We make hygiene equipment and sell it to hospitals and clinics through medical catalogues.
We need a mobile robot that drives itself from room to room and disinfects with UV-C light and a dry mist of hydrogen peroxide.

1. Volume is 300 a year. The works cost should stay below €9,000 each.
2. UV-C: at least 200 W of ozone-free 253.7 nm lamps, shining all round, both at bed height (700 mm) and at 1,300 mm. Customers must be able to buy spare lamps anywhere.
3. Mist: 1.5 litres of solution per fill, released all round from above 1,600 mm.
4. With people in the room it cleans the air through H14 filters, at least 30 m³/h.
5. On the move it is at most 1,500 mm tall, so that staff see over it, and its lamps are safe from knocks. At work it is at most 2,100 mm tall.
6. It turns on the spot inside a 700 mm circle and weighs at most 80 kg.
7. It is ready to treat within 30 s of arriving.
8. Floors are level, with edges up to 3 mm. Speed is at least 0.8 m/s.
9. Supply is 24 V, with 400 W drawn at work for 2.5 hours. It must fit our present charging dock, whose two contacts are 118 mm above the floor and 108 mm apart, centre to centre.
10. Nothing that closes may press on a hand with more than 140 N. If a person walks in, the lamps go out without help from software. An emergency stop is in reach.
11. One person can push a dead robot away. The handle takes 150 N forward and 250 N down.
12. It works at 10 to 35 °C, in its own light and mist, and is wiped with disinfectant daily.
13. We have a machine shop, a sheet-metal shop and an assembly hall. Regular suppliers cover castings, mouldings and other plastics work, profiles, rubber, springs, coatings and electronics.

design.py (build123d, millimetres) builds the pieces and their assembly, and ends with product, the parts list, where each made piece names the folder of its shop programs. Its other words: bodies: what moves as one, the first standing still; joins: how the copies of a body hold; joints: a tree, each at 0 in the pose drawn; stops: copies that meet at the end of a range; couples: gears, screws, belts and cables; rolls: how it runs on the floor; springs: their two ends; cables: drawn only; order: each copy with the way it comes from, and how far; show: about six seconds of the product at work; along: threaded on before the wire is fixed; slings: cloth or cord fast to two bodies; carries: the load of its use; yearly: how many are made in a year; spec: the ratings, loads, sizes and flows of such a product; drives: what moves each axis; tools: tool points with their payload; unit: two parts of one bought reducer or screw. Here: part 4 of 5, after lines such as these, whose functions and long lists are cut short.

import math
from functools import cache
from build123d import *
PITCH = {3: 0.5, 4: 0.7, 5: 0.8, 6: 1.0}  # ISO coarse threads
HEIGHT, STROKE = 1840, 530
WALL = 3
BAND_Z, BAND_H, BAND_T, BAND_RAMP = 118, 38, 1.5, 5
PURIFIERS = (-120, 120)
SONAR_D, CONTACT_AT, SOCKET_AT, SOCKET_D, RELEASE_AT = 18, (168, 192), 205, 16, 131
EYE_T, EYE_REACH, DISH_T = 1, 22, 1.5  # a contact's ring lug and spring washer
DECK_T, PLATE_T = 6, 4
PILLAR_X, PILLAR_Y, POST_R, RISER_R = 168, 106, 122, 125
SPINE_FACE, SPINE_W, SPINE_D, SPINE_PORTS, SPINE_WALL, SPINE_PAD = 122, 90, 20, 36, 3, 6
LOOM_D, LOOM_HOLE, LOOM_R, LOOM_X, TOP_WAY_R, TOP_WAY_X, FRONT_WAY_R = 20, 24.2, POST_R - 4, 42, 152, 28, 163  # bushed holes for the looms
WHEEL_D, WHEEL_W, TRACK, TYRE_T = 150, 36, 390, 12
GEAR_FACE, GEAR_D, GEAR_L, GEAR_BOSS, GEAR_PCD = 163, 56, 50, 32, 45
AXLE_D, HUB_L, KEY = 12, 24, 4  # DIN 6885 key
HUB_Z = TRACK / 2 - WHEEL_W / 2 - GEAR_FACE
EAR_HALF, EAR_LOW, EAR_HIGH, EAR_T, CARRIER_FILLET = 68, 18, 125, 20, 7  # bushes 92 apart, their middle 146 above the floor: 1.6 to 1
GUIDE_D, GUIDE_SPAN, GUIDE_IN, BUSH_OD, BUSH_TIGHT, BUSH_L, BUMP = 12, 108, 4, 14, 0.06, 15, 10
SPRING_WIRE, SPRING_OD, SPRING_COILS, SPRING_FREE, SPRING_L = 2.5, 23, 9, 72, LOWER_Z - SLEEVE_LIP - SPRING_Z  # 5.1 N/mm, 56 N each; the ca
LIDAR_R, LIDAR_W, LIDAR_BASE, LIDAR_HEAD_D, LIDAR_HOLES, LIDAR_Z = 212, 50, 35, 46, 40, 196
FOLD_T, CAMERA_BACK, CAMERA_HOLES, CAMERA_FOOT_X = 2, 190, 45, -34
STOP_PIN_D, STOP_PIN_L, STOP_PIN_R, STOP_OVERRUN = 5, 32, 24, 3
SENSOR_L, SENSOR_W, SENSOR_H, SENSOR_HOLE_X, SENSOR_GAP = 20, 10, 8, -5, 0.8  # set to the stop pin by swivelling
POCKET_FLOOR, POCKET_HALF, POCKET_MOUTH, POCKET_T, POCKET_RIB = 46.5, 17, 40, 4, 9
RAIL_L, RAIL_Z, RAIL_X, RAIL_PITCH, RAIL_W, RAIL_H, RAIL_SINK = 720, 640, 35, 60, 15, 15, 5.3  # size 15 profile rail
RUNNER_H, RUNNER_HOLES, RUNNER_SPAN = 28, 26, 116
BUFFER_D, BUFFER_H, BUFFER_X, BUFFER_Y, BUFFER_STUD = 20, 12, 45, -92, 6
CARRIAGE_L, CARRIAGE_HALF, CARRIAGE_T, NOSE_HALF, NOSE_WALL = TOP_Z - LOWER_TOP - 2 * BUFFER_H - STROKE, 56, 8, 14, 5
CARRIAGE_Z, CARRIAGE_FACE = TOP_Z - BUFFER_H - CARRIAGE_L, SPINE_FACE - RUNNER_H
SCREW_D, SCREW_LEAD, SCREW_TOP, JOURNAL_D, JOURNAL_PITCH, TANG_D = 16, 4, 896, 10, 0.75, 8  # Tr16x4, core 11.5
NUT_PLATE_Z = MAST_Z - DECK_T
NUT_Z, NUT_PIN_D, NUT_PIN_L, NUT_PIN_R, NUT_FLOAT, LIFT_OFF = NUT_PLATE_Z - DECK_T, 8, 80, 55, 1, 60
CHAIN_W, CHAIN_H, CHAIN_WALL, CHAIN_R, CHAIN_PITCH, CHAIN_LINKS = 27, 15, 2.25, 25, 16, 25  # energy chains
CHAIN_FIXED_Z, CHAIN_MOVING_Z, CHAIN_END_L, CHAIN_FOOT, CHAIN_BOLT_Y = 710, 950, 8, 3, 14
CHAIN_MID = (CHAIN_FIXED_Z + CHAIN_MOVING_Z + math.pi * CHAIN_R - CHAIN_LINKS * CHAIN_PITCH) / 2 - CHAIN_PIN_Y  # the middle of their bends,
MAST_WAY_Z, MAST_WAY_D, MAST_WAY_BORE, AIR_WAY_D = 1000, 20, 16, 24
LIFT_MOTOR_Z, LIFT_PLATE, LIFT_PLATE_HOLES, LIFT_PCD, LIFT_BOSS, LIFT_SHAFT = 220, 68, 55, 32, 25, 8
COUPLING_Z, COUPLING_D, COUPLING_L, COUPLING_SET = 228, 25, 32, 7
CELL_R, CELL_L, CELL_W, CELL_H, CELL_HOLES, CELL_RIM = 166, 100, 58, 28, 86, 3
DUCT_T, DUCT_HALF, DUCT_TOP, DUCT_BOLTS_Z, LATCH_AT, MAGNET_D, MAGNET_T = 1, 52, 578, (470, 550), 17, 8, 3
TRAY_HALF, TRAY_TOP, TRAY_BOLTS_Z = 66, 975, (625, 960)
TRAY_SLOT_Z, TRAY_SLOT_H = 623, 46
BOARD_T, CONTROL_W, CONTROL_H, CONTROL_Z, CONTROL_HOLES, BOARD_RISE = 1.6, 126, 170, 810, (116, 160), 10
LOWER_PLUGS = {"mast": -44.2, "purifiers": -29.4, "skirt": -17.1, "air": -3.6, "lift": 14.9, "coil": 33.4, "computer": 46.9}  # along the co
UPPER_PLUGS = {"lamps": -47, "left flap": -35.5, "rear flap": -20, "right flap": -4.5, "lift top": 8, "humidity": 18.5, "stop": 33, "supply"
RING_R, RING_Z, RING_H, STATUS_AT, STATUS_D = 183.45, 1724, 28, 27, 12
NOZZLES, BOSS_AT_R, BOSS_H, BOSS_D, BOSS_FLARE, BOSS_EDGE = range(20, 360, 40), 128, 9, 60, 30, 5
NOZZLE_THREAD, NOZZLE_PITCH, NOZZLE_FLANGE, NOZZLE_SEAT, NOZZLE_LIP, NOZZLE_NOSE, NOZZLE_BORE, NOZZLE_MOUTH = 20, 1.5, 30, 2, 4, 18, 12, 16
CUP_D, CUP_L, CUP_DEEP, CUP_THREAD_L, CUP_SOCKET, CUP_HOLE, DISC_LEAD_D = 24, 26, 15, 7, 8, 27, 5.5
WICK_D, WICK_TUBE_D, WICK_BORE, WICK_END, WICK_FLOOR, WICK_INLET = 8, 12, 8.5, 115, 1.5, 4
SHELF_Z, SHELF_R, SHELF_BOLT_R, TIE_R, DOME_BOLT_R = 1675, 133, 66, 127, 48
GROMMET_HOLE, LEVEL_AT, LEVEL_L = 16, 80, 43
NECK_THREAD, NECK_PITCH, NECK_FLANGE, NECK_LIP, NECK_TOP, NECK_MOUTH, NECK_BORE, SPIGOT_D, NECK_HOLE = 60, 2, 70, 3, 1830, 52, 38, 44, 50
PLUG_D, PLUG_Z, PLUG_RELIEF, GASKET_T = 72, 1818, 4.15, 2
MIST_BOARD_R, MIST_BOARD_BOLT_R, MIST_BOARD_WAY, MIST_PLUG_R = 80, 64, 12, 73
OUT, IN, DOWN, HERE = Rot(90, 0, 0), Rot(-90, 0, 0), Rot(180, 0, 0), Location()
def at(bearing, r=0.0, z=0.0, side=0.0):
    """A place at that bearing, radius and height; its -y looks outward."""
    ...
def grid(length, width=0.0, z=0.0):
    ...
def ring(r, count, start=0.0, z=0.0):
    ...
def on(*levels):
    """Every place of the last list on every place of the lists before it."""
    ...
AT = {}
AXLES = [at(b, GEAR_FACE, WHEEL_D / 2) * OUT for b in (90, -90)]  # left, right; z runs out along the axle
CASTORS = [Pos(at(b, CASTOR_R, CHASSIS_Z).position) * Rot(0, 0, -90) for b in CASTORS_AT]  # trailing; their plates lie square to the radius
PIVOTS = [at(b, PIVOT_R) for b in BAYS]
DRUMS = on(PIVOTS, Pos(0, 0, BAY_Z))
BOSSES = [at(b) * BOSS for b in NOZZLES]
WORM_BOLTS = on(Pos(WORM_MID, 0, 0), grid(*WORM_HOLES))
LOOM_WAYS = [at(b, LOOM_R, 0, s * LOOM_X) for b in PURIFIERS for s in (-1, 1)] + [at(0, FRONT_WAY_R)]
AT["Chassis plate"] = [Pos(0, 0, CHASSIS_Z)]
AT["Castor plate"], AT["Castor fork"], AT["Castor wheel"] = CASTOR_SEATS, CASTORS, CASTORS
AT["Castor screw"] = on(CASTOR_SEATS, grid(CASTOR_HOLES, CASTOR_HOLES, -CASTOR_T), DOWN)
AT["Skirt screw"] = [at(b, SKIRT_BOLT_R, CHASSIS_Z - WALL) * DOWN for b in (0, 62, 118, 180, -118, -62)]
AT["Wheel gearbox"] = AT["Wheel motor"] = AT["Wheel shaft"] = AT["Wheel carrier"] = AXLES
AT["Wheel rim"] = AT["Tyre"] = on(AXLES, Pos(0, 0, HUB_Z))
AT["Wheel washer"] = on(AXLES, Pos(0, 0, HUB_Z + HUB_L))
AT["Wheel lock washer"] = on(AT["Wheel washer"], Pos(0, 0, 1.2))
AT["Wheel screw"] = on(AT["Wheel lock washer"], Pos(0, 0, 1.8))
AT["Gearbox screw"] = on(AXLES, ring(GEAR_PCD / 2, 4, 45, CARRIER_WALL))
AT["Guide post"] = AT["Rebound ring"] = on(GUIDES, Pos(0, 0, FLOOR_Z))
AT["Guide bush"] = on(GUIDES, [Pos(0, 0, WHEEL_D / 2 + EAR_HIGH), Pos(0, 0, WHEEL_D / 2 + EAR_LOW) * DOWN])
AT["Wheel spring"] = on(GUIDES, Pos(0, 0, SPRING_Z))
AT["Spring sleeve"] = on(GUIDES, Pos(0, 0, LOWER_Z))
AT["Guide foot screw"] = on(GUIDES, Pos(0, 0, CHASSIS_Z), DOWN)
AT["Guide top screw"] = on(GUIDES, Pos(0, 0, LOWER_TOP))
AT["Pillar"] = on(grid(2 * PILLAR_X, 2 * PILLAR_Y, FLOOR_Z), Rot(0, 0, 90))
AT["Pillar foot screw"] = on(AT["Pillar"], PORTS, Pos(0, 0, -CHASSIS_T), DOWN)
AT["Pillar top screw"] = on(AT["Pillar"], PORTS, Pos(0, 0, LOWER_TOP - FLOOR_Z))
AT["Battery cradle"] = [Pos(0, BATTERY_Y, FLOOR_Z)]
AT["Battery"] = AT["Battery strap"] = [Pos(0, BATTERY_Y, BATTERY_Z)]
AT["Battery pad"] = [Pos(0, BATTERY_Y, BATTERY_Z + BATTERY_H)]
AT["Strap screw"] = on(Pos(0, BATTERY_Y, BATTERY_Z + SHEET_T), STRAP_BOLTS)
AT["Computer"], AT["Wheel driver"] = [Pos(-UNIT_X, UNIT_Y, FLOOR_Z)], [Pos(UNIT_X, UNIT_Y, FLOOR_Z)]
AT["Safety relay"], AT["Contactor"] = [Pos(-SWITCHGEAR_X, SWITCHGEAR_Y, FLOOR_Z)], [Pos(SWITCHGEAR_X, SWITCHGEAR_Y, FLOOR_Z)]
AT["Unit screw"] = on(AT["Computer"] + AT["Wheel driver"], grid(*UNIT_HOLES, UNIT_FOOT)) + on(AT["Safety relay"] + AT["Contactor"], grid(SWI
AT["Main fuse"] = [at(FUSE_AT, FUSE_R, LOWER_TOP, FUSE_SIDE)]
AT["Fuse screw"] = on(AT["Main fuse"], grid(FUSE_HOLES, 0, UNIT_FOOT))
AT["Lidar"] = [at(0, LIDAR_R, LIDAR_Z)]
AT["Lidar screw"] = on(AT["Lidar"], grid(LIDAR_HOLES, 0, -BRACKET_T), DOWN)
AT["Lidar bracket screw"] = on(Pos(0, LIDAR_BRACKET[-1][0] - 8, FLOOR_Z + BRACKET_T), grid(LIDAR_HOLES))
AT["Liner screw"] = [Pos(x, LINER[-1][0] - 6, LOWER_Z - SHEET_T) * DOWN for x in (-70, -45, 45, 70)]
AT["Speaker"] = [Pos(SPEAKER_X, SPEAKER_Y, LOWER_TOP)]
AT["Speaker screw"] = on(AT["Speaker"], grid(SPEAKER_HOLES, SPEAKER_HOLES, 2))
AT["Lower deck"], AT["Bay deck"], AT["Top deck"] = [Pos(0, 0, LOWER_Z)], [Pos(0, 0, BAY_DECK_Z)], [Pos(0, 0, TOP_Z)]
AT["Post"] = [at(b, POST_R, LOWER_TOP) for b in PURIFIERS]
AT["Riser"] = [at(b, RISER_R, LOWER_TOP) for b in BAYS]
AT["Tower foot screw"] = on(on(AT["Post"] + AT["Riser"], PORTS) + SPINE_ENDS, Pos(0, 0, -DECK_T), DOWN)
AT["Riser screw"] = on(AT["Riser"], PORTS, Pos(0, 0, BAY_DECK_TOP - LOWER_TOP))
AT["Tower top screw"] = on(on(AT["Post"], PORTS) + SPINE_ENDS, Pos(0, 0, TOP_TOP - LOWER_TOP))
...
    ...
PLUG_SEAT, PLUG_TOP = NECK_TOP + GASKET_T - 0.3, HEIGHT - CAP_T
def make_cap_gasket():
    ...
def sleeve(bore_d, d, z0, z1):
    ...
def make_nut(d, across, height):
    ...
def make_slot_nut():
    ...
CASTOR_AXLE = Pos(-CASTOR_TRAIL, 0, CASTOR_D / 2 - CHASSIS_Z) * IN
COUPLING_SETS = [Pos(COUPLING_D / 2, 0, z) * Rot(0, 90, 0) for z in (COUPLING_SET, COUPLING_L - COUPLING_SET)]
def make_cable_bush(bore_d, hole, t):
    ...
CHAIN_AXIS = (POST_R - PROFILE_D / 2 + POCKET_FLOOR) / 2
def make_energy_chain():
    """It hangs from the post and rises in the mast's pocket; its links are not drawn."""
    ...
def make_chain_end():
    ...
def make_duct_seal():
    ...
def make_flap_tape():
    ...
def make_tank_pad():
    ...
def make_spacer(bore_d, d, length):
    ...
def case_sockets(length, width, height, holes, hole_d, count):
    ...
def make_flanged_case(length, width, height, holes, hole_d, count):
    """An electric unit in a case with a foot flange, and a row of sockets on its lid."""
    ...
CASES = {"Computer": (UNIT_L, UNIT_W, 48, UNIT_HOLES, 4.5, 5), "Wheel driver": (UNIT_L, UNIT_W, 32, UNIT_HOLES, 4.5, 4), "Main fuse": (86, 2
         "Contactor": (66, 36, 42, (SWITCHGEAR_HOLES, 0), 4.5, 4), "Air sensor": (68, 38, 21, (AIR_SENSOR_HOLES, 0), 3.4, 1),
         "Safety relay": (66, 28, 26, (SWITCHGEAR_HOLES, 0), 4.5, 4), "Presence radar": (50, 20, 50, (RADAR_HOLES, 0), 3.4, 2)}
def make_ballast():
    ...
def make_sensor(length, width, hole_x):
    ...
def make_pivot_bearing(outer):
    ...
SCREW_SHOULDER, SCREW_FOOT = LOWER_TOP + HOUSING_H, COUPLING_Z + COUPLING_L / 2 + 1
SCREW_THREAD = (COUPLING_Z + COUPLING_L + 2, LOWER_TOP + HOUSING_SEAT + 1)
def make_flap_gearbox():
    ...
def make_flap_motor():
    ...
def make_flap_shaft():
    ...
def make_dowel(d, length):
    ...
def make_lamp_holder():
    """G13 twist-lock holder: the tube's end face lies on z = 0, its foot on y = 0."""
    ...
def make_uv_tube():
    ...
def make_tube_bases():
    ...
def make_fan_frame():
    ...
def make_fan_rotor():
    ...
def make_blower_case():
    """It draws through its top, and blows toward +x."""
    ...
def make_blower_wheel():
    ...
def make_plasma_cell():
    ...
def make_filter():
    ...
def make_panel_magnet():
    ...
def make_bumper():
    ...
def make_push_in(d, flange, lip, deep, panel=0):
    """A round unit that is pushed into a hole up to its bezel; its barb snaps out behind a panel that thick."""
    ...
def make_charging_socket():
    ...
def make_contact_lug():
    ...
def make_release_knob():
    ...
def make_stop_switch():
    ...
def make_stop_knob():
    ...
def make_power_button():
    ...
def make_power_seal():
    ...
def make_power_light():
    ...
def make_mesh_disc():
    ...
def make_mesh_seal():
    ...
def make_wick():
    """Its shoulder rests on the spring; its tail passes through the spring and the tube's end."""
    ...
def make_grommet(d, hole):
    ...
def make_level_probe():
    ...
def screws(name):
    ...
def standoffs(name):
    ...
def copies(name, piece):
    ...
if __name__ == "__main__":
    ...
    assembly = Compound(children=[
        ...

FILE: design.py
        *copies("Nut carrier", make_nut_carrier()),  # Nut carrier
        *copies("Nut pin", make_dowel(NUT_PIN_D, NUT_PIN_L)),  # Nut pin
        *copies("Screw guard", make_screw_guard()),  # Screw guard
        *copies("Lift-off sensor", make_sensor(SENSOR_L, SENSOR_W, SENSOR_HOLE_X)),  # Lift-off sensor
        *screws("Lift-off sensor screw"),  # Lift-off sensor screw
        *copies("Energy chain", make_energy_chain()),  # Energy chain
        *copies("Chain end", make_chain_end()),  # Chain end
        *screws("Chain screw"),  # Chain screw
        *copies("Mast bush", make_cable_bush(MAST_WAY_BORE, MAST_WAY_D, POCKET_T)),  # Mast bush
        *copies("Mast reflector", make_mast_reflector()),  # Mast reflector
        *copies("Mast collar", make_mast_collar()),  # Mast collar
        *screws("Collar screw"),  # Collar screw
        *copies("Lamp holder", make_lamp_holder()),  # Lamp holder
        *screws("Holder screw"),  # Holder screw
        *copies("UV tube", make_uv_tube()),  # UV tube
        *copies("Tube bases", make_tube_bases()),  # Tube bases
        *copies("Flap", make_flap()),  # Flap
        *copies("Drum spine", make_drum_spine()),  # Drum spine
        *copies("Drum reflector", make_drum_reflector()),  # Drum reflector
        *copies("Flap tape", make_flap_tape()),  # Flap tape
        *copies("Drum plate", make_drum_plate()),  # Drum plate
        *screws("Drum plate screw"),  # Drum plate screw
        *copies("Drum foot", make_drum_foot()),  # Drum foot
        *copies("Drum head", make_drum_head()),  # Drum head
        *screws("Stub screw"),  # Stub screw
        *copies("Stop pin", make_dowel(STOP_PIN_D, STOP_PIN_L)),  # Stop pin
        *screws("Drum set screw"),  # Drum set screw
        *copies("Pivot bearing outer", make_pivot_bearing(True)),  # Pivot bearing outer
        *copies("Pivot bearing inner", make_pivot_bearing(False)),  # Pivot bearing inner
        *copies("Motor saddle", make_motor_saddle()),  # Motor saddle
        *screws("Saddle screw"),  # Saddle screw
        *copies("Flap gearbox", make_flap_gearbox()),  # Flap gearbox
        *copies("Flap motor", make_flap_motor()),  # Flap motor
        *copies("Flap shaft", make_flap_shaft()),  # Flap shaft
        *screws("Flap motor screw"),  # Flap motor screw
        *copies("Flap sensor", make_sensor(SENSOR_L, SENSOR_W, SENSOR_HOLE_X)),  # Flap sensor
        *screws("Flap sensor screw"),  # Flap sensor screw
        *copies("Purifier duct", make_purifier_duct()),  # Purifier duct
        *copies("Duct seal", make_duct_seal()),  # Duct seal
        *copies("Purifier plenum", make_purifier_plenum()),  # Purifier plenum
        *screws("Plenum screw"),  # Plenum screw
        *copies("Blower case", make_blower_case()),  # Blower case
        *copies("Blower wheel", make_blower_wheel()),  # Blower wheel
        *copies("Filter panel", make_filter_panel()),  # Filter panel
        *copies("Plasma cell", make_plasma_cell()),  # Plasma cell
        *screws("Cell screw"),  # Cell screw
        *copies("Filter", make_filter()),  # Filter
        *copies("Fan frame", make_fan_frame()),  # Fan frame
        *copies("Fan rotor", make_fan_rotor()),  # Fan rotor
        *screws("Purifier fan screw"),  # Purifier fan screw
        *copies("Panel magnet", make_panel_magnet()),  # Panel magnet
        *copies("Slot nut", make_slot_nut()),  # Slot nut
        *screws("Duct screw"),  # Duct screw
        *screws("Tray screw"),  # Tray screw
        *copies("Control tray", make_control_tray()),  # Control tray
        *copies("Ballast tray", make_ballast_tray()),  # Ballast tray
        *copies("Ballast", make_ballast()),  # Ballast
        *screws("Ballast screw"),  # Ballast screw
        *standoffs("Control standoff"),  # Control standoff
        *copies("Control board", make_control_board()),  # Control board
        *screws("Control board screw"),  # Control board screw
        *copies("Air sensor", make_flanged_case(*CASES["Air sensor"])),  # Air sensor
        *screws("Air sensor screw"),  # Air sensor screw
        *copies("Presence radar", make_flanged_case(*CASES["Presence radar"])),  # Presence radar
        *screws("Radar screw"),  # Radar screw
        *screws("Shell screw"),  # Shell screw
        *copies("Shell block", make_shell_block()),  # Shell block
        *screws("Block screw"),  # Block screw
        *copies("Handle lug", make_handle_lug()),  # Handle lug
        *screws("Lug screw"),  # Lug screw
        *copies("Handle spacer", make_spacer(*SPACERS["Handle spacer"])),  # Handle spacer
        *screws("Handle screw"),  # Handle screw
        *copies("Wiper ring", make_wiper_ring()),  # Wiper ring
        *copies("Shoulder spacer", make_spacer(*SPACERS["Shoulder spacer"])),  # Shoulder spacer
        *standoffs("Shoulder standoff"),  # Shoulder standoff
        *screws("Shoulder screw"),  # Shoulder screw
        *copies("Bumper", make_bumper()),  # Bumper
        *copies("Sonar", make_push_in(SONAR_D, 21, 1.2, 20, BAND_T + WALL)),  # Sonar
        *copies("Charging contact", make_charging_contact()),  # Charging contact
        *copies("Contact washer", sleeve(6.4, 12, 0, 1.6)),  # Contact washer
        *copies("Contact nut", make_nut(6, 10, 5.2)),  # Contact nut
        *copies("Contact lug", make_contact_lug()),  # Contact lug
        *copies("Contact spring washer", sleeve(6.4, 14, 0, DISH_T)),  # Contact spring washer
        *copies("Charging socket", make_charging_socket()),  # Charging socket
        *copies("Socket nut", make_nut(SOCKET_D, 19, 3)),  # Socket nut
        *copies("Release housing", make_push_in(SOCKET_D, 19, 3, 30)),  # Release housing
        *copies("Release knob", make_release_knob()),  # Release knob
        *copies("Release nut", make_nut(SOCKET_D, 19, 3)),  # Release nut
        *copies("Stop well", make_stop_well()),  # Stop well
        *copies("Stop switch", make_stop_switch()),  # Stop switch
        *copies("Stop knob", make_stop_knob()),  # Stop knob
        *copies("Stop nut", make_nut(22, 25, 5)),  # Stop nut
        *copies("Power seal", make_power_seal()),  # Power seal
        *copies("Power button", make_power_button()),  # Power button
        *copies("Power light", make_power_light()),  # Power light
        *copies("Power nut", make_nut(22, 25, 3)),  # Power nut
        *copies("Humidity probe", make_push_in(8, 11, 1.5, 24, WALL)),  # Humidity probe
        *copies("Camera window", make_camera_window()),  # Camera window
        *screws("Mist fan screw"),  # Mist fan screw
        *copies("Head spacer", make_spacer(*SPACERS["Head spacer"])),  # Head spacer
        *standoffs("Head standoff"),  # Head standoff
        *copies("Tank shelf", make_tank_shelf()),  # Tank shelf
        *screws("Shelf screw"),  # Shelf screw
        *standoffs("Mist board standoff"),  # Mist board standoff
        *copies("Mist board", make_mist_board()),  # Mist board
        *screws("Mist board screw"),  # Mist board screw
        *copies("Tank pad", make_tank_pad()),  # Tank pad
        *standoffs("Tank standoff"),  # Tank standoff
        *copies("Tank clamp", make_tank_clamp()),  # Tank clamp
        *screws("Clamp screw"),  # Clamp screw
        *standoffs("Dome standoff"),  # Dome standoff
        *screws("Dome screw"),  # Dome screw
        *copies("Level probe", make_level_probe()),  # Level probe
        *copies("Grommet", make_grommet(WICK_TUBE_D, GROMMET_HOLE)),  # Grommet
        *copies("Neck grommet", make_grommet(SPIGOT_D, NECK_HOLE)),  # Neck grommet
        *copies("Nozzle", make_nozzle()),  # Nozzle
        *copies("Nozzle seal", make_grommet(CUP_D, CUP_HOLE)),  # Nozzle seal
        *copies("Nozzle cup", make_nozzle_cup()),  # Nozzle cup
        *copies("Mesh disc", make_mesh_disc()),  # Mesh disc
        *copies("Mesh seal", make_mesh_seal()),  # Mesh seal
        *copies("Wick tube", make_wick_tube()),  # Wick tube
        *copies("Wick spring", make_wick_spring()),  # Wick spring
        *copies("Wick", make_wick()),  # Wick
        *copies("Status light", make_push_in(STATUS_D, 15, 3, 18, WALL)),  # Status light
        *copies("Cap gasket", make_cap_gasket()),  # Cap gasket
        *copies("Cable bush", make_cable_bush(LOOM_D, LOOM_HOLE, DECK_T)),  # Cable bush
    ])


# ---- The product
def every(*names):
    """All copies of these pieces."""
    return [f"{name}-{k + 1}" for name in names for k in range(len(AT.get(name, [HERE])))]


def share(k, count, *names):
    """The copies of these pieces that belong to unit k of count like units."""
    return [copy for name in names for all_ in [every(name)] for copy in all_[k * len(all_) // count:(k + 1) * len(all_) // count]]


def point(place, x=0.0, y=0.0, z=0.0):
    return [round(v, 3) for v in (place * Pos(x, y, z)).position]


def way(place, x=0.0, y=0.0, z=1.0):
    return [round(v, 5) + 0.0 for v in (place * Pos(x, y, z)).position - place.position]


def place_of(copy):
    name, _, number = copy.rpartition("-")
    return AT.get(name, [HERE])[int(number) - 1]


def thread(male, d, pitch, place, z0, z1):
    return {"male": male, "d": d, "pitch": pitch, "from": point(place, z=z0), "to": point(place, z=z1)}


def tapped(places, d, depth):
    return [thread(False, d, PITCH[d], place, 0, -depth) for place in places]


def made(name, material, finish, **more):
    return {name: {"folder": name.lower().replace(" ", "_"), "material": material, "finish": finish, **more}}


def bought(what, *parts):
    """Each part of a bought unit is (name, material, finish, grams) or that and its threads."""
    return {p[0]: {"bought": what, "material": p[1], "finish": p[2], "grams": p[3], **({"threads": p[4]} if len(p) > 4 else {})} for p in parts}


WHITE, GREY, BLACK = "#f2f4f3 plastic", "#9aa2a6 plastic", "black plastic"
PLATE, BAR, EXTRUDED, ANODISED = "aluminium 5052-H32", "aluminium 6061-T6", "aluminium 6063-T6", "aluminium"
PIECES = {}
for names, material, finish in (
        ("Front shell, Rear shell, Shoulder, Filter panel, Flap, Head bowl, Head dome, Filler cap, Shell block", "ASA", WHITE), ("Chest", "ASA", GREY),
        ("Skirt, Front band, Rear band, Stop well", "ASA", BLACK), ("Camera window", "acrylic", BLACK), ("Light ring", "acrylic", "#aab4c8 plastic"),
        ("Chassis plate", "mild steel S235", "zinc steel"), ("Screw guard, Wick tube", "PVC", GREY), ("Wick spring", "stainless steel 304", "stainless steel"),
        ("Lower deck, Bay deck, Top deck, Bearing cover, Lift motor plate, Nut plate, Nut carrier, Tank shelf, Tank clamp, Drum plate", BAR, ANODISED),
        ("Wheel carrier, Bearing housing, Handle lug, Drum foot, Drum head", BAR, ANODISED), ("Pillar, Riser, Post, Seam post, Spine, Carriage, Drum spine", EXTRUDED, ANODISED),
        ("Mast", EXTRUDED, "#f2f4f3 paint"), ("Mast collar", BAR, "#f2f4f3 paint"), ("Handle", EXTRUDED, "#c9cfd1 paint"), ("Slot liner", PLATE, "black paint"),
        ("Battery cradle, Battery strap, Lidar bracket, Camera bracket, Motor saddle, Ballast tray, Control tray", PLATE, ANODISED),
        ("Mast reflector, Drum reflector", "aluminium 1050-H14", "polished aluminium"), ("Purifier duct, Purifier plenum", "stainless steel 430", "stainless steel"),
        ("Guide post", "stainless steel 303", "stainless steel"), ("Spring sleeve", "acetal (POM)", WHITE), ("Wheel spring", "spring steel", "zinc steel"),
        ("Rebound ring, Battery pad, Wiper ring", "rubber EPDM", "black rubber"), ("Cap gasket", "rubber FKM", "black rubber"), ("Charging contact", "brass C360", "nickel"),
        ("Control board, Mist board", "FR4", "green plastic")):
    for name in names.split(", "):
        PIECES |= made(name, material, finish)
PIECES |= made("Tank", "HDPE", WHITE)
PIECES |= made("Filler neck", "PVC", WHITE, threads=[thread(True, NECK_THREAD, NECK_PITCH, HERE, NECK_TOP, PLUG_Z - 0.5)])
PIECES |= made("Cap plug", "PVC", WHITE, threads=[thread(False, NECK_THREAD, NECK_PITCH, HERE, PLUG_Z, PLUG_SEAT - PLUG_RELIEF)])
PIECES |= made("Nozzle", "PVC", WHITE, threads=[thread(True, NOZZLE_THREAD, NOZZLE_PITCH, HERE, NOZZLE_THREAD_Z, CUP_MOUTH[1])])
PIECES |= made("Nozzle cup", "PVC", WHITE, threads=[thread(False, NOZZLE_THREAD, NOZZLE_PITCH, HERE, CUP_MOUTH[1], -CUP_THREAD_L)])
PIECES["Charging contact"]["threads"] = [thread(True, 6, 1, HERE, CONTACT[0][1], -3)]
PIECES |= {name: {"bought": f"{standard} M{d}x{length}", "finish": "stainless steel"} for name, (standard, d, length) in SCREWS.items()}
PIECES["Handle screw"]["finish"], PIECES["Shell screw"]["finish"] = "blackened steel", "#f2f4f3 paint"  # the handle's screws are class 10.9, tightened to 10 kN
for name, (hole, d, length) in SPACERS.items():
    PIECES |= bought(f"plain spacer {hole} x {d} x {length}, stainless", (name, "stainless steel", "stainless steel", round(0.0062 * (d * d - hole * hole) * length, 1)))
for name, (d, length, stud) in STANDOFFS.items():
    PIECES |= bought(f"hexagon standoff M{d} x {length:g}, stud {stud}, stainless", (name, "stainless steel", "stainless steel", round(0.021 * d * d * length, 1),
                                                                                    [thread(True, d, PITCH[d], HERE, 0, -stud), thread(False, d, PITCH[d], HERE, length, length - 2.2 * d)]))
PIECES |= {"Contact nut": {"bought": "ISO4032 M6"}, "Contact washer": {"bought": "ISO7089 M6"},
           "Stop pin": {"bought": f"ISO2338 {STOP_PIN_D}x{STOP_PIN_L}"}, "Nut pin": {"bought": f"ISO2338 {NUT_PIN_D}x{NUT_PIN_L}"},
           "Panel magnet": {"bought": f"MAGNET {MAGNET_D}x{MAGNET_T}"}}

for unit in (
        ("slot nut M4 for 6 mm slots", ("Slot nut", "steel", "zinc steel", 2.5, tapped([Pos(0, 0, -0.8)], 4, 4.7))),
        ("self-locking bearing nut GUK M10 x 0.75, with nylon insert", ("Lock nut", "steel", "zinc steel", 9, [thread(False, JOURNAL_D, JOURNAL_PITCH, HERE, 0, 7.6)])),
        ("flexible beam coupling 25 x 32, bores 8 and 8, 3 N m", ("Coupling", "aluminium", "aluminium", 34, tapped(COUPLING_SETS, 4, (COUPLING_D - TANG_D) / 2))),
        (f"energy chain 27 x 15, bend radius 25, {CHAIN_LINKS} links of {CHAIN_PITCH}", ("Energy chain", "pa6", BLACK, 57)), ("end bracket for a 27 x 15 energy chain, with tie comb", ("Chain end", "pa6", BLACK, 4)),
        ("nylon snap bushing for a 20 mm hole in a 4 mm wall, bore 16", ("Mast bush", "pa6", BLACK, 1)),
        ("self-adhesive reclosable fastener, a pair of strips 12 x 3.5", ("Seam tape", "foam", "grey", 9)), ("self-adhesive EPDM foam strip 8 x 3.5", ("Duct seal", "foam", "black rubber", 1)),
        ("crimp ring terminal M6 for 2.5 mm2, tinned copper", ("Contact lug", "copper", "tin", 2.5)), ("conical spring washer M6, 6.4 x 14 x 1.5, DIN 6796", ("Contact spring washer", "spring steel", "zinc steel", 1.4)),
        ("twist-lock pull control for a 16 mm hole, with two Bowden cables", ("Release housing", "zinc alloy", "nickel", 45, [thread(True, SOCKET_D, 1, HERE, -1, -20)]),
         ("Release knob", "pa6", BLACK, 5), ("Release nut", "zinc alloy", "nickel", 3, [thread(False, SOCKET_D, 1, HERE, 0, 3)])),
        ("safety relay for two 8k2 safety edges, 24 V 2 W, with status output", ("Safety relay", "plastic", "#e0c020 plastic", 70)),
        ("24 GHz presence radar, 24 V 1 W, 130 degrees, 8 m, with a relay that opens on a person or a fault", ("Presence radar", "plastic", BLACK, 35)),
        ("wedge-locking washer pair M5, 5.4 x 9 x 1.8", ("Wheel lock washer", "steel", "zinc steel", 0.5)),
        ("nylon snap bushing for a 24 mm hole in 6 mm plate, bore 20", ("Cable bush", "pa6", BLACK, 1.6)),
        ("double-sided acrylic foam tape 25 x 1.1", ("Flap tape", "foam", "grey", 12)), ("self-adhesive EPDM foam pad 20 x 20 x 6", ("Tank pad", "foam", "black rubber", 0.4)),
        ("large washer 5.3 x 15 x 1.2, ISO 7093", ("Wheel washer", "steel", "zinc steel", 1.5)),
        ("swivel castor, top plate 60 x 60, 50 x 20 rubber, trail 16, 40 kg", ("Castor plate", "zinc steel", "zinc steel", 86), ("Castor fork", "zinc steel", "zinc steel", 93), ("Castor wheel", "rubber", "grey", 33)),
        ("brushless gear motor 24 V 100 W, planetary gearbox 20:1, 150 rpm, 5 N m, with 1000-line encoder and a spring brake of 3 N m at the shaft, with hand release",
         ("Wheel gearbox", "steel", "steel", 760, tapped(ring(GEAR_PCD / 2, 4, 45), 5, 10)), ("Wheel motor", "steel", "black paint", 1050),
         ("Wheel shaft", "steel", "steel", 65, tapped([Pos(0, 0, HUB_Z + HUB_L - 0.5)], 5, 13))),
        ("drive wheel 150 x 36, polyurethane on aluminium, bore 12 with keyway, 150 kg", ("Wheel rim", "aluminium", "aluminium", 400), ("Tyre", "polyurethane", "dark grey rubber", 220)),
        ("plain bush 12 x 14 x 15, plastic", ("Guide bush", "plastic", "#d8c98a plastic", 0.9)),
        ("lithium iron phosphate battery 25.6 V 40 Ah, with protection board, thermistor, and a fused charge port that is dead off the charger", ("Battery", "plastic", "#2a4f8f plastic", 9600)),
        ("fanless industrial computer 24 V 25 W, with Wi-Fi, CAN, inertial sensor and speaker output", ("Computer", "aluminium", "dark grey paint", 900)),
        ("two-axis brushless servo driver 24 V 2 x 15 A, CAN, with brake outputs", ("Wheel driver", "aluminium", "black paint", 430)),
        ("three-way fuse holder with cover, fuses 30 A, 15 A and 10 A, 32 V", ("Main fuse", "plastic", BLACK, 80)), ("DC contactor 60 A, coil 24 V 2 W", ("Contactor", "plastic", BLACK, 170)),
        ("air sensor module 5 V 1 W, hydrogen peroxide and PM2.5", ("Air sensor", "plastic", "#3a6fb0 plastic", 60)),
        ("2D lidar 270 degrees, 10 m, 24 V 3.6 W", ("Lidar", "plastic", BLACK, 130, tapped(on(grid(LIDAR_HOLES), DOWN), 3, 6))),
        ("stereo depth camera, USB 5 V 2 W", ("Camera", "aluminium", "dark grey paint", 72, tapped(on(grid(0, CAMERA_HOLES), DOWN), 3, 5))),
        ("frame loudspeaker 52 mm, 8 ohm 3 W", ("Speaker", "steel", BLACK, 55)),
        ("profile rail and carriage 15, standard, 720 long, 11.4 kN", ("Rail", "bearing steel", "ground steel", 1044),
         ("Runner", "bearing steel", "ground steel", 180, tapped(grid(RUNNER_HOLES, RUNNER_HOLES, RUNNER_H), 4, 5))),
        ("rubber buffer 20 x 12, one stud M6 x 6", ("Lift buffer", "rubber", "black rubber", 10, [thread(True, BUFFER_STUD, PITCH[BUFFER_STUD], HERE, 0, -DECK_T)])),
        ("flat inductive proximity sensor 32 x 20 x 8, 24 V, NPN, 8 mm range on all metals", ("Lift sensor", "plastic", "#e0a020 plastic", 14)),
        ("inductive end switch 24 V, NPN, 2.5 mm range, side sensing", ("Flap sensor", "plastic", "#e0a020 plastic", 6)),
        ("inductive proximity sensor 20 x 10 x 8, 24 V, NPN, 2.5 mm range on all metals, side sensing", ("Lift-off sensor", "plastic", "#e0a020 plastic", 6)),
        ("angular contact ball bearing 7000, 10 x 26 x 8, sealed", ("Lift bearing outer", "bearing steel", "steel", 13), ("Lift bearing inner", "bearing steel", "steel", 6)),
        ("flanged ball bearing F6802, 15 x 24 x 5, sealed", ("Pivot bearing outer", "bearing steel", "steel", 5), ("Pivot bearing inner", "bearing steel", "steel", 3)),
        ("lead screw Tr16x4, 650 long, with machined end and bronze flange nut", ("Lead screw", "steel C45", "steel", 790, [thread(True, JOURNAL_D, JOURNAL_PITCH, HERE, *SCREW_THREAD)]), ("Lift nut", "bronze", "bronze", 190)),
        ("planetary gear motor 42 mm, 24 V, 420 rpm, 0.8 N m, encoder", ("Lift gearbox", "steel and zinc", "steel", 290, tapped(ring(LIFT_PCD / 2, 4, 45), 4, 8)),
         ("Lift motor", "zinc steel", "grey zinc steel", 360), ("Lift shaft", "steel C45", "steel", 12)),
        ("worm gear motor 24 V 10 rpm, 1 N m, 46 x 32, shaft 6 mm", ("Flap gearbox", "zinc alloy", "zinc alloy", 95, tapped(WORM_BOLTS, 3, 5)),
         ("Flap motor", "nickel steel", "nickel", 52), ("Flap shaft", "steel", "steel", 8.6)),
        ("G13 twist-lock lamp holder, ceramic, with spring contact clips", ("Lamp holder", "ceramic", "#dcdcd4 plastic", 22)),
        ("UV-C germicidal lamp T8 25 W, G13, 253.7 nm, ozone-free", ("UV tube", "glass", "#c8f6ff plastic", 58), ("Tube bases", "aluminium", "aluminium", 8)),
        ("electronic UV ballast 24 V DC, three channels of 25 W, with enable input", ("Ballast", "aluminium", "aluminium", 330)),
        ("axial fan with brushless motor, 60 x 60 x 25, 24 V 3 W, 38 m3/h", ("Fan frame", "pbt, glass-filled", BLACK, 38), ("Fan rotor", "pbt, glass-filled", "dark grey plastic", 26)),
        ("radial blower with brushless motor, 70 x 64 x 30, 24 V 15 W, 40 m3/h, 650 Pa", ("Blower case", "pbt, glass-filled", BLACK, 62), ("Blower wheel", "pbt, glass-filled", "dark grey plastic", 40)),
        ("plasma air-cleaning cell 24 V 5 W, with its own high-voltage supply and a seat for the filter", ("Plasma cell", "plastic", GREY, 170, tapped(on(grid(CELL_HOLES), DOWN), 4, 8))),
        ("mini-pleat H14 filter cassette 94 x 52 x 45, with sealing lip", ("Filter", "paper", "white", 55)),
        ("pressure-sensitive safety edge 23 x 14, with 8k2 end resistor, self-adhesive, 500 long", ("Bumper", "rubber EPDM", "black rubber", 135)),
        ("ultrasonic range sensor 5 V, snap-in clip for an 18 mm hole", ("Sonar", "plastic", BLACK, 10)),
        ("temperature and humidity probe 5 V, snap-in clip for an 8 mm hole", ("Humidity probe", "plastic", "dark grey plastic", 4)),
        ("blue LED status light 24 V 0.5 W, snap-in clip for a 12 mm hole", ("Status light", "plastic", "#1030ff plastic", 4)),
        ("two-pole charging socket GX16, 10 A", ("Charging socket", "zinc alloy", "nickel", 12, [thread(True, SOCKET_D, 1, HERE, -1, -13)]),
         ("Socket nut", "zinc alloy", "nickel", 3, [thread(False, SOCKET_D, 1, HERE, 0, 3)])),
        ("emergency stop button 22 mm, low 32 mm head, twist release, 2 NC", ("Stop switch", "pa6", BLACK, 30, [thread(True, 22, 1.5, HERE, -0.5, -15)]),
         ("Stop knob", "pa6", "#8c1420 plastic", 10), ("Stop nut", "pa6", BLACK, 3, [thread(False, 22, 1.5, HERE, 0, 5)])),
        ("latching push button 22 mm, 24 V 10 A, with green ring light", ("Power button", "stainless steel", "stainless steel", 32, [thread(True, 22, 1, HERE, -1, -20)]),
         ("Power light", "plastic", "#40f090 plastic", 1), ("Power nut", "stainless steel", "stainless steel", 4, [thread(False, 22, 1, HERE, 0, 3)])),
        ("flat panel gasket 22 x 25 x 1", ("Power seal", "rubber NBR", "black rubber", 0.2)), ("silicone grommet 24 mm for a 27 mm hole in a 3 mm wall", ("Nozzle seal", "silicone", WHITE, 1.6)),
        ("ultrasonic mesh atomiser disc 16 mm, 108 kHz, 2 W, piezoceramic on 316L, in its silicone ring, with lead and plug",
         ("Mesh disc", "stainless steel 316", "stainless steel", 0.8), ("Mesh seal", "silicone", WHITE, 0.6)),
        ("polyester wick rod 8 x 105, its last 9 ground to 5", ("Wick", "felt", "white", 1)), ("rubber grommet 44 mm for a 50 mm hole in a 3 mm wall", ("Neck grommet", "rubber FKM", "black rubber", 7)),
        ("rubber grommet 12 mm for a 16 mm hole in a 3 mm wall", ("Grommet", "rubber FKM", "black rubber", 1.7)),
        ("capacitive level probe 12 mm, 24 V", ("Level probe", "PTFE", WHITE, 14))):
    PIECES |= bought(*unit)

PIECES["Energy chain"]["flexible"] = True

SIDE_NAMES, FLAP_NAMES, FAN_NAMES = ("left", "right"), ("right flap", "left flap", "rear flap"), ("right purifier fan", "left purifier fan", "mist fan")
HEAD_PIECES = ("Mast collar", "Collar screw", "Head bowl", "Light ring", "Status light", "Head dome", "Mist fan screw", "Head spacer", "Head standoff", "Tank pad", "Tank shelf", "Shelf screw", "Mist board standoff", "Mist board",
               "Mist board screw", "Tank", "Tank standoff", "Tank clamp", "Clamp screw", "Dome standoff", "Dome screw", "Level probe", "Grommet", "Nozzle", "Nozzle seal", "Nozzle cup", "Mesh disc", "Mesh seal",
               "Wick tube", "Wick spring", "Wick", "Neck grommet", "Filler neck", "Filler cap", "Cap plug", "Cap gasket", "Fan frame")
DRUM_PIECES = ("Flap", "Flap tape", "Drum spine", "Drum reflector", "Drum plate", "Drum plate screw", "Drum foot", "Drum head", "Stub screw", "Stop pin", "Drum set screw", "Pivot bearing inner", "Flap shaft")


def lamp_copies(lamps, *names):
    return [copy for k in lamps for copy in share(k, len(LAMPS), *(names or ("Lamp holder", "Holder screw", "UV tube", "Tube bases")))]


BODIES = {"frame": ["Chassis plate-1"],
          "mast": every("Mast", "Carriage", "Runner", "Runner screw", "Mast bolt", "Nut plate", "Nut plate screw", "Lift-off sensor", "Lift-off sensor screw", "Mast bush", "Mast reflector", *HEAD_PIECES)
          + lamp_copies((6, 7, 8)) + share(1, 2, "Chain end", "Chain screw") + every("Cable bush")[-1:],
          "lift nut": every("Nut carrier", "Nut pin", "Lift nut", "Lift nut screw", "Screw guard"),
          "lift screw": every("Lead screw", "Lift bearing inner", "Lock nut", "Coupling", "Coupling screw", "Lift shaft")}
UP, FORWARD = [0, 0, 1], [0, -1, 0]
JOINTS = [{"name": "lift", "type": "slide", "on": "frame", "moves": "lift nut", "at": [0, -SPINE_FACE, CARRIAGE_Z + CARRIAGE_L / 2], "axis": UP, "range": [-STROKE, 0]},
          {"name": "lift screw", "type": "hinge", "on": "frame", "moves": "lift screw", "at": [0, 0, SCREW_SHOULDER], "axis": UP},
          {"name": "lift-off", "type": "slide", "on": "lift nut", "moves": "mast", "at": [0, 0, NUT_PLATE_Z], "axis": UP, "range": [0, LIFT_OFF], "lifts_off": True, "after": {"lift": -LIFT_OFF}}]
DRIVES = [{"joint": "lift", "by": ["Lift gearbox-1", "Lift shaft-1"], "rated": 300, "peak": 440, "speed": 25}]
STOPS = [{"joint": "lift", "at": 0, "between": ["Carriage-1", "Lift buffer-3"]}, {"joint": "lift", "at": -STROKE, "between": ["Carriage-1", "Lift buffer-1"]},
         {"joint": "lift-off", "at": 0, "between": ["Nut carrier-1", "Nut plate-1"]}]
SPRINGS, ROLLING = [], []
for k, side in enumerate(SIDE_NAMES):
    BODIES[f"{side} carrier"] = share(k, 2, "Wheel carrier", "Wheel gearbox", "Wheel motor", "Gearbox screw", "Guide bush")
    BODIES[f"{side} wheel"] = share(k, 2, "Wheel shaft", "Wheel rim", "Tyre", "Wheel washer", "Wheel lock washer", "Wheel screw")
    JOINTS += [{"name": f"{side} suspension", "type": "slide", "on": "frame", "moves": f"{side} carrier", "at": point(AXLES[k], 0, (EAR_LOW + EAR_HIGH) / 2, -GUIDE_IN), "axis": UP,
                "range": [-BUMP, BUMP], "holds_by": "load"},  # the floor holds it against its springs; it droops only over a dip
               {"name": f"{side} wheel", "type": "hinge", "on": f"{side} carrier", "moves": f"{side} wheel", "at": point(AXLES[k], z=HUB_Z + WHEEL_W / 2), "axis": [1, 0, 0]}]
    DRIVES.append({"joint": f"{side} wheel", "by": [f"Wheel gearbox-{k + 1}", f"Wheel shaft-{k + 1}"], "rated": 5, "peak": 12, "speed": 764, "brake": True})
    STOPS += [{"joint": f"{side} suspension", "at": BUMP, "between": [f"Wheel carrier-{k + 1}", f"Spring sleeve-{2 * k + 1}"]},
              {"joint": f"{side} suspension", "at": -BUMP, "between": [f"Wheel carrier-{k + 1}", f"Rebound ring-{2 * k + 1}"]}]
    SPRINGS += [{"copy": copy, "from": [f"{side} carrier", point(place_of(copy))], "to": ["frame", point(place_of(copy), z=SPRING_L)]} for copy in share(k, 2, "Wheel spring")]
    ROLLING.append([f"{side} wheel", f"Tyre-{k + 1}"])
for k, castor in enumerate(CASTORS, 1):
    BODIES[f"castor fork {k}"], BODIES[f"castor wheel {k}"] = [f"Castor fork-{k}"], [f"Castor wheel-{k}"]
    JOINTS += [{"name": f"castor swivel {k}", "type": "hinge", "on": "frame", "moves": f"castor fork {k}", "at": point(castor), "axis": UP},
               {"name": f"castor wheel {k}", "type": "hinge", "on": f"castor fork {k}", "moves": f"castor wheel {k}", "at": point(castor * CASTOR_AXLE), "axis": [1, 0, 0]}]
    ROLLING.append([f"castor wheel {k}", f"Castor wheel-{k}"])
for k, flap in enumerate(FLAP_NAMES):
    BODIES[flap] = share(k, 3, *DRUM_PIECES) + lamp_copies((2 * k, 2 * k + 1))
    JOINTS.append({"name": flap, "type": "hinge", "on": "frame", "moves": flap, "at": point(DRUMS[k]), "axis": UP, "range": [0, 180]})
    DRIVES.append({"joint": flap, "by": [f"Flap gearbox-{k + 1}", f"Flap shaft-{k + 1}"], "rated": 1, "peak": 2, "speed": 48})
for fan, case, wheel in zip(FAN_NAMES, every("Blower case", "Fan frame"), every("Blower wheel", "Fan rotor")):
    BODIES[fan], mist = [wheel], fan == FAN_NAMES[-1]
    hub = (AT["Blower wheel"] + AT["Fan rotor"])[FAN_NAMES.index(fan)]
    JOINTS.append({"name": fan, "type": "hinge", "on": "mast" if mist else "frame", "moves": fan, "at": point(hub, z=10), "axis": way(hub)})
    DRIVES.append({"joint": fan, "by": [case, wheel], **({"rated": 0.003, "peak": 0.005, "speed": 27000} if mist else {"rated": 0.012, "peak": 0.02, "speed": 48000})})


def joined(how, firsts, seconds):
    """Pairs each of the first copies with the second copy that it belongs to."""
    return [[copy, seconds[k * len(seconds) // len(firsts)], how] for k, copy in enumerate(firsts)]


FRONT_SONARS, REAR_SONARS = share(0, 2, "Sonar"), share(1, 2, "Sonar")
BAY_BUSHES, TOP_BUSHES, COLLAR_BUSH = every("Cable bush")[:len(LOOM_WAYS)], every("Cable bush")[len(LOOM_WAYS):-1], every("Cable bush")[-1]
FRONT_TAPES, REAR_TAPES = every("Seam tape")[1:3], every("Seam tape")[::3]
# Set screws, and the screws of castors and gearboxes, go in with thread-locker; it is not listed
JOINS = [
    *joined("glue", every("Chest", "Front band") + ["Bumper-1"] + every("Shell block")[:4], every("Front shell")),
    *joined("glue", ["Rear band-1", "Bumper-2"] + every("Shell block")[4:], every("Rear shell")),
    *joined("glue", every("Stop well", "Camera window"), every("Chest")),
    *joined("glue", every("Flap tape"), every("Drum spine")), *joined("glue", every("Flap tape"), every("Flap")),
    *joined("glue", every("Tank pad"), every("Tank shelf")), ["Wiper ring-1", "Top deck-1", "glue"],
    *joined("snap", BAY_BUSHES, every("Bay deck")), *joined("snap", TOP_BUSHES, every("Top deck")), [COLLAR_BUSH, "Mast collar-1", "snap"], *joined("snap", every("Mast bush"), every("Mast")),
    *joined("glue", every("Seam tape"), every("Seam post")), *joined("glue", FRONT_TAPES, every("Front shell")), *joined("glue", REAR_TAPES, every("Rear shell")),
    *joined("glue", every("Duct seal"), every("Purifier duct")), *joined("press", every("Nut pin"), every("Nut carrier")), ["Screw guard-1", "Lift nut-1", "glue"],
    ["Filler neck-1", "Head dome-1", "glue"], ["Neck grommet-1", "Tank-1", "snap"], *joined("snap", every("Nozzle seal"), every("Head dome")),
    *joined("press", every("Nozzle cup"), every("Nozzle seal")), *joined("glue", every("Wick tube"), every("Nozzle cup")), *joined("press", every("Wick tube"), every("Grommet")[:-1]),
    *joined("snap", every("Energy chain"), share(0, 2, "Chain end")), *joined("snap", every("Energy chain"), share(1, 2, "Chain end")),
    *joined("glue", every("Panel magnet"), every("Filter panel")), *joined("magnet", every("Panel magnet"), every("Purifier duct")),
    ["Light ring-1", "Head bowl-1", "glue"], ["Cap plug-1", "Filler cap-1", "glue"], ["Battery pad-1", "Battery strap-1", "glue"],
    *joined("snap", FRONT_SONARS, every("Front shell")), *joined("snap", REAR_SONARS, every("Rear shell")),
    ["Humidity probe-1", "Chest-1", "snap"], ["Status light-1", "Light ring-1", "snap"], ["Level probe-1", "Grommet-10", "press"],
    *joined("press", every("Guide bush"), every("Wheel carrier")), *joined("press", every("Rebound ring"), every("Guide post")),
    *joined("press", every("Stop pin"), every("Drum plate")[1::2]), *joined("press", every("Pivot bearing outer")[::2], every("Bay deck")),
    *joined("press", every("Pivot bearing outer")[1::2], every("Top deck")), *joined("press", every("Pivot bearing inner")[::2], every("Drum foot")),
    *joined("press", every("Pivot bearing inner")[1::2], every("Drum head")), *joined("snap", every("Grommet"), every("Tank")),
    *joined("snap", every("Lamp holder"), every("Tube bases")),  # a quarter turn into the holder's sprung contacts
    *joined("rests", every("Filter"), every("Plasma cell"))]


def put(parts, direction=UP, travel=60):
    return [{"put": parts if isinstance(parts, list) else [parts], "from": direction, "travel": travel}]


def fit(parts, travel=50, direction=(0, 0, 1)):
    """Each copy comes in along an axis of its own; copies that come the same way go in together."""
    steps = {}
    for copy in every(parts) if isinstance(parts, str) else parts:
        steps.setdefault(tuple(way(place_of(copy), *direction)), []).append(copy)
    return [step for towards, together in steps.items() for step in put(together, list(towards), travel)]


def place_bearing(copy):
    x, y, _ = place_of(copy).position
    return math.degrees(math.atan2(x, -y))


def first(*parts):
    return [{"put": list(parts)}]


def group(name, steps, direction=UP, travel=60):
    return [{"group": name, "steps": steps}] + put(f"@{name}", direction, travel)


BELOW, BACK, AGAINST = [0, 0, -1], [0, 1, 0], (0, 0, -1)


def wheel_unit(k):
    mine = lambda *names: share(k, 2, *names)
    out = way(AXLES[k])
    return group(f"{SIDE_NAMES[k]} wheel unit", first(*mine("Wheel carrier")) + fit(mine("Guide bush"), 20) + put(mine("Wheel gearbox", "Wheel motor", "Wheel shaft"), way(AXLES[k], z=-1))
                 + fit(mine("Gearbox screw")) + put(mine("Wheel rim", "Tyre"), out) + fit(mine("Wheel washer")) + fit(mine("Wheel lock washer")) + fit(mine("Wheel screw")), UP, 260)


def holders(lamps):
    return fit(lamp_copies(lamps, "Lamp holder"), 50, (0, -1, 0)) + fit(lamp_copies(lamps, "Holder screw"), 40)


def drum(k):
    """The bare drum goes in through its bay; its stubs go in from inside it, and the reflector covers them."""
    mine = lambda *names: share(k, 3, *names)
    out = way(PIVOTS[k], 0, -1, 0)
    steps = group(FLAP_NAMES[k], first(*mine("Drum spine")) + fit(mine("Drum plate")) + fit(mine("Drum plate screw"))
                  + fit(mine("Flap tape"), 20, (0, -1, 0)) + put(mine("Flap"), way(PIVOTS[k], 0, 1, 0)), out, 120)
    steps += [{"put": [copy], "path": [[0, 0, rise], [80 * v for v in out]]} for copy, rise in zip(mine("Drum foot", "Drum head"), (30, -50))]
    return steps + fit(mine("Stub screw"), 20) + put(mine("Drum reflector"), out, 80) + holders((2 * k, 2 * k + 1))


def purifier(k):
    mine = lambda *names: share(k, 2, *names)
    out = way(SIDES[k], 0, -1, 0)
    carrier = put("Ballast tray-1", out, 100) if k else group("control tray", first("Control tray-1") + fit("Air sensor") + fit("Air sensor screw"), out, 100)
    return [{"put": mine("Purifier duct"), "path": [[0, 0, CELL_H + 10], [100 * v for v in out]]}] + fit(mine("Duct screw")) + fit(mine("Duct seal"), 20, (0, -1, 0)) + carrier + fit(mine("Tray screw"))


def nozzle(k):
    """Its lead is plugged to the loom's tail, which is drawn out through the dome's grommet and goes back in ahead of it."""
    mine = lambda *names: share(k, len(NOZZLES), *names)
    out = way(BOSSES[k])
    return group(f"nozzle {k + 1}", first(*mine("Nozzle cup")) + fit(mine("Wick tube"), 20, AGAINST) + fit(mine("Wick spring"), WICK_END + 10) + fit(mine("Wick"), WICK_END + 10)
                 + put(mine("Mesh disc", "Mesh seal"), out, 30) + fit(mine("Nozzle"), 30), out, WICK_END + 10)


BAY_DECK = first("Bay deck-1") + fit(BAY_BUSHES, 20) + [s for k in range(3) for s in put(every("Pivot bearing outer")[2 * k:2 * k + 1] + every("Pivot bearing inner")[2 * k:2 * k + 1], UP, 20)] \
    + [s for k in range(2) for s in put(share(k, 2, "Blower case", "Blower wheel"), BELOW)] + fit("Purifier fan screw") + fit("Plasma cell") + fit("Cell screw") \
    + fit("Seam post") + fit(share(1, 2, "Seam screw")) + fit("Seam tape", 20, (0, -1, 0))
TOP_DECK = first("Top deck-1") + fit(TOP_BUSHES, 20) + [s for k in range(3) for s in put(every("Pivot bearing outer")[2 * k + 1:2 * k + 2] + every("Pivot bearing inner")[2 * k + 1:2 * k + 2], UP, 20)] \
    + fit(share(1, 2, "Lift buffer", "Lift sensor")) + fit(share(1, 2, "Lift sensor screw")) + fit("Flap sensor") + fit("Flap sensor screw") + fit("Presence radar") + fit("Radar screw", 70)
UNDER_RUNNERS = [copy for copy in every("Rail screw") if any(abs(point(place_of(copy))[2] - point(runner)[2]) < RAIL_PITCH / 2 for runner in AT["Runner"])]
SPINE = (first("Spine-1") + [s for k in range(2) for s in put(share(k, 2, "Rail", "Runner"), BACK)] + fit([copy for copy in every("Rail screw") if copy not in UNDER_RUNNERS])
         + [{"put": UNDER_RUNNERS, "from": BACK, "travel": 50, "aside": {copy: [0, 0, -RAIL_PITCH] for copy in every("Runner")}}] + put("Carriage-1", BACK) + fit("Runner screw"))
MAST = (first("Mast-1") + fit("Mast reflector", 60, (0, -1, 0)) + holders((6, 7, 8)) + fit("Mast bush") + fit(share(1, 2, "Chain end")) + fit(share(1, 2, "Chain screw"))
        + group("mast foot", first("Nut plate-1") + fit("Lift-off sensor") + fit("Lift-off sensor screw"), BELOW) + fit("Nut plate screw") + put("Mast collar-1") + fit("Collar screw") + put(COLLAR_BUSH))
LEAD_SCREW = first("Nut carrier-1") + fit("Nut pin") + put(["Lead screw-1", "Lift nut-1"], BELOW) + fit("Lift nut screw") + put("Screw guard-1")

TOWER = (first("Lower deck-1") + put("Bearing housing-1") + fit("Housing screw") + [s for k in range(2) for s in put(share(k, 2, "Lift bearing outer", "Lift bearing inner"), UP, 30)]
         + put("Bearing cover-1") + fit("Cover screw") + fit(share(0, 2, "Lift buffer", "Lift sensor")) + fit(share(0, 2, "Lift sensor screw")) + put("Speaker-1") + fit("Speaker screw")
         + put("Main fuse-1") + fit("Fuse screw") + put(every("Post", "Riser")) + group("spine", SPINE) + fit("Tower foot screw") + put(every("Slot nut"), UP, 730)
         + fit("Purifier plenum", 730) + fit("Plenum screw") + group("bay deck", BAY_DECK, UP, 720) + fit("Riser screw") + fit(share(0, 2, "Chain end")) + fit(share(0, 2, "Chain screw"))
         + group("lead screw", LEAD_SCREW, UP, 200) + put("Lock nut-1", BELOW) + group("mast", MAST, UP, 620) + fit("Mast bolt", 120)
         + [{"put": [chain], "in_place": "threaded"} for chain in every("Energy chain")] + put("Coupling-1", BELOW) + fit("Lift standoff")
         + group("lift drive", first("Lift motor plate-1") + put(every("Lift gearbox", "Lift motor", "Lift shaft"), BELOW) + fit("Lift motor screw"), BELOW) + fit("Lift plate screw") + fit("Coupling screw", 30)
         + group("top deck", TOP_DECK, UP, 620) + fit("Tower top screw") + fit(share(0, 2, "Seam screw")) + purifier(0) + purifier(1) + put("Slot liner-1", BELOW) + fit("Liner screw"))
FRONT = (first("Front shell-1") + group("chest", first("Chest-1") + fit("Stop well") + fit("Camera window", 20, AGAINST) + put(every("Stop switch", "Stop knob"), way(AT["Stop well"][0]), 70) + fit("Stop nut")
                                        + fit("Power seal") + put(every("Power button", "Power light"), way(AT["Power button"][0])) + fit("Power nut") + fit("Humidity probe"), BACK, 120)
         + fit(every("Shell block")[:4], 30, (0, 1, 0)) + put("Front band-1", FORWARD, 280) + fit(FRONT_SONARS))
REAR = (first("Rear shell-1") + fit(every("Shell block")[4:], 30, (0, 1, 0)) + put("Rear band-1", BACK, 280) + fit(REAR_SONARS) + fit("Charging contact") + fit("Contact washer") + fit(share(0, 2, "Contact nut"))
        + fit("Contact lug") + fit("Contact spring washer") + fit(share(1, 2, "Contact nut")) + fit("Charging socket") + fit("Socket nut")
        + put(every("Release housing", "Release knob"), way(AT["Release knob"][0])) + fit("Release nut"))
SHELF = (first("Tank shelf-1") + fit("Mist board standoff") + put("Mist board-1", BELOW) + fit("Mist board screw") + fit("Tank pad") + fit("Tank standoff"))
ORDER = (
    first("Chassis plate-1") + [s for k in range(4) for s in put(share(k, 4, "Castor plate", "Castor fork", "Castor wheel"), BELOW)] + fit("Castor screw", 20)
    + fit("Guide post") + fit("Guide foot screw") + fit("Rebound ring", 200) + fit("Pillar") + fit("Pillar foot screw") + wheel_unit(0) + wheel_unit(1) + fit("Wheel spring", 150) + fit("Spring sleeve", 150)
    + put("Skirt-1", BELOW, 90) + fit("Skirt screw") + put("Battery cradle-1", UP, 220) + put("Battery-1", UP, 220) + group("strap", first("Battery strap-1") + put("Battery pad-1", BELOW, 180), UP, 220) + fit("Strap screw")
    + put(every("Computer", "Wheel driver", "Safety relay", "Contactor"), UP, 220) + fit("Unit screw")
    + group("lidar", first("Lidar bracket-1") + put("Lidar-1") + fit("Lidar screw")) + fit("Lidar bracket screw")
    + group("tower", TOWER, UP, 200)
    + [{"put": [copy], "path": [[0, 0, 25], point(at(place_bearing(copy), 100))]} for copy in every("Pillar top screw", "Guide top screw")]
    + fit("Ballast") + fit("Ballast screw") + fit("Control standoff") + fit("Control board") + fit("Control board screw")
    + group("camera", first("Camera bracket-1") + fit("Camera") + fit("Camera screw"), FORWARD) + fit("Camera bracket screw")
    + fit("Handle lug") + fit("Lug screw", 60) + group("front cover", FRONT, FORWARD, 300) + group("rear cover", REAR, BACK, 300) + fit("Shell screw") + fit("Block screw")
    + fit("Bumper", 60, (0, -1, 0)) + fit("Handle spacer", 20) + put("Handle-1", BACK, 150) + fit("Handle screw")
    + [s for k in range(3) for s in drum(k)] + fit("Stop pin")
    + [s for k in range(3) for s in group(f"{FLAP_NAMES[k]} drive", first(*share(k, 3, "Motor saddle")) + put(share(k, 3, "Flap gearbox", "Flap motor", "Flap shaft")) + fit(share(k, 3, "Flap motor screw"), 20))]
    + fit("Saddle screw") + [{"put": [copy], "path": [[55 * v for v in way(place_of(copy))], [0, 0, 80]]} for copy in every("Drum set screw")] + put("Wiper ring-1", UP, 600)
    + fit("Shoulder spacer") + fit("Shoulder standoff") + put("Shoulder-1", UP, 540) + fit("Shoulder screw")
    + group("bowl", first("Head bowl-1") + put("Light ring-1") + fit("Status light")) + fit("Head spacer") + fit("Head standoff") + put(every("Fan frame", "Fan rotor"), UP, 200) + fit("Mist fan screw")
    + group("shelf", SHELF, UP, 120) + fit("Shelf screw") + group("tank", first("Tank-1") + fit("Grommet", 20) + fit("Neck grommet", 20) + fit("Level probe"), UP, 100) + put("Tank clamp-1", UP, 130) + fit("Clamp screw")
    + fit("Dome standoff") + group("dome", first("Head dome-1") + fit("Nozzle seal", 20) + put("Filler neck-1", UP, 80), UP, 110) + fit("Dome screw")
    + [s for k in range(len(NOZZLES)) for s in nozzle(k)]
    + group("cap", first("Filler cap-1") + put("Cap plug-1", BELOW) + put("Cap gasket-1", BELOW))
    + [{"put": [copy], "path": [[0, 0, CELL_RIM + 1], [100 * v for v in way(place_of(copy), 0, -1, 0)]]} for copy in every("Filter")]
    + [s for k in range(2) for s in group(f"filter panel {k + 1}", first(*share(k, 2, "Filter panel")) + fit(share(k, 2, "Panel magnet"), 10, AGAINST), way(SIDES[k], 0, -1, 0))]
    + [{"put": lamp_copies([k], "UV tube", "Tube bases"), "turn": {"at": point(tube), "axis": UP, "angle": 90},
        "path": [[30 * v for v in way(tube, 0, -1, 0)], [0, 0, 10], [50 * v for v in way(tube, 0, -1, 0)]]} for k, tube in enumerate(AT["UV tube"])])


def spot(bearing, r, z, side=0.0):
    return at(bearing, r, z, side).position


def near(place, x=0.0, y=0.0, z=0.0):
    return (place * Pos(x, y, z)).position


def cable(d, *corners, finish="black rubber", bend=3.5):
    """A lead through corners that are bent at that many diameters. A body's name among them carries the corners after it."""
    body, held = "frame", []
    for corner in corners:
        if isinstance(corner, str):
            body = corner
        else:
            held.append((body, Vector(corner)))
    legs = [b[1] - a[1] for a, b in zip(held, held[1:])]
    cuts = [0, *(bend * d * math.tan(math.radians(a.get_angle(b)) / 2) + 1 for a, b in zip(legs, legs[1:])), 0]
    room = [min(1, (leg.length - 0.5) / (a + b + 0.01)) for leg, a, b in zip(legs, cuts, cuts[1:])]
    through = []
    for k, (body, corner) in enumerate(held):
        cut = cuts[k] * min(room[max(k - 1, 0):k + 1])
        for leg, sign in [(legs[k - 1], -1)] * (k > 0) + [(leg, 1) for leg in legs[k:k + 1]]:
            through.append([body, [round(v, 2) for v in corner + leg.normalized() * sign * cut], [round(v, 3) + 0.0 for v in leg.normalized()]])
    return {"d": d, "finish": finish, "through": through}


def socket(name, k, z, copy=0):
    """Up out of a unit's socket to that height."""
    mouth = near(AT[name][copy] * case_sockets(*CASES[name])[k])
    return [mouth, Vector(mouth.X, mouth.Y, z)]


def around(start, end, r, z):
    steps = math.ceil(abs(end - start) / 20)
    return [spot(start + (end - start) * k / steps, r, z) for k in range(steps + 1)]


def down_post(bearing, side, out, *levels):
    """In through a tray's slot, and down behind it; side and out choose the lane."""
    return [spot(bearing, POST_R + 24 + out, TRAY_SLOT_Z + 17, side), *(spot(bearing, LOOM_R + out, z, side) for z in (TRAY_SLOT_Z - 17, *levels))]


def control_plug(name):
    x, edge = (LOWER_PLUGS[name], -1) if name in LOWER_PLUGS else (UPPER_PLUGS[name], 1)
    return [near(AT["Control board"][0], x, edge * (CONTROL_H / 2 + run), BOARD_T + 3) for run in (0, 18)]


def from_below(name, side, out, *levels):
    return control_plug(name) + [spot(PURIFIERS[0], POST_R + 24 + out, TRAY_SLOT_Z + 42, side)] + down_post(PURIFIERS[0], side, out, *levels)


def from_above(name, side, out, z):
    return control_plug(name) + [spot(PURIFIERS[0], TOP_WAY_R + out, level, side) for level in (TRAY_TOP, z)]


def lift_loop(bearing, side, lane, way_x=0.0, way_z=0.0):
    """In through a tray's slot, up beside the post, through the energy chain, and into the mast by the bush in its pocket."""
    # The chain's bend sinks by half the stroke, to 358 above the floor; the leads' bend is drawn standing still
    fixed, moving, over = CHAIN_AXIS + CHAIN_R, CHAIN_AXIS - CHAIN_R, CHAIN_FIXED_Z + 55 - lane * side / LOOM_X
    bend = [spot(bearing, CHAIN_AXIS + CHAIN_R * x, CHAIN_MID - CHAIN_R * z, lane) for x, z in ((1, 0.414), (0.414, 1), (-0.414, 1), (-1, 0.414))]
    return [spot(bearing, POST_R + 22, TRAY_SLOT_Z, side + lane), *(spot(bearing, fixed, z, side + lane) for z in (TRAY_SLOT_Z, over)), spot(bearing, fixed, over, lane), *bend,
            "mast", spot(bearing, moving, CHAIN_MOVING_Z + 22, lane), spot(bearing, moving + 1, MAST_WAY_Z - 6 + way_z, way_x), spot(bearing, 32, MAST_WAY_Z + 7 + way_z, way_x)]


def mist_plug(bearing):
    return [spot(bearing, MIST_PLUG_R, SHELF_Z - BOARD_RISE - BOARD_T - drop) for drop in (6, 22)]
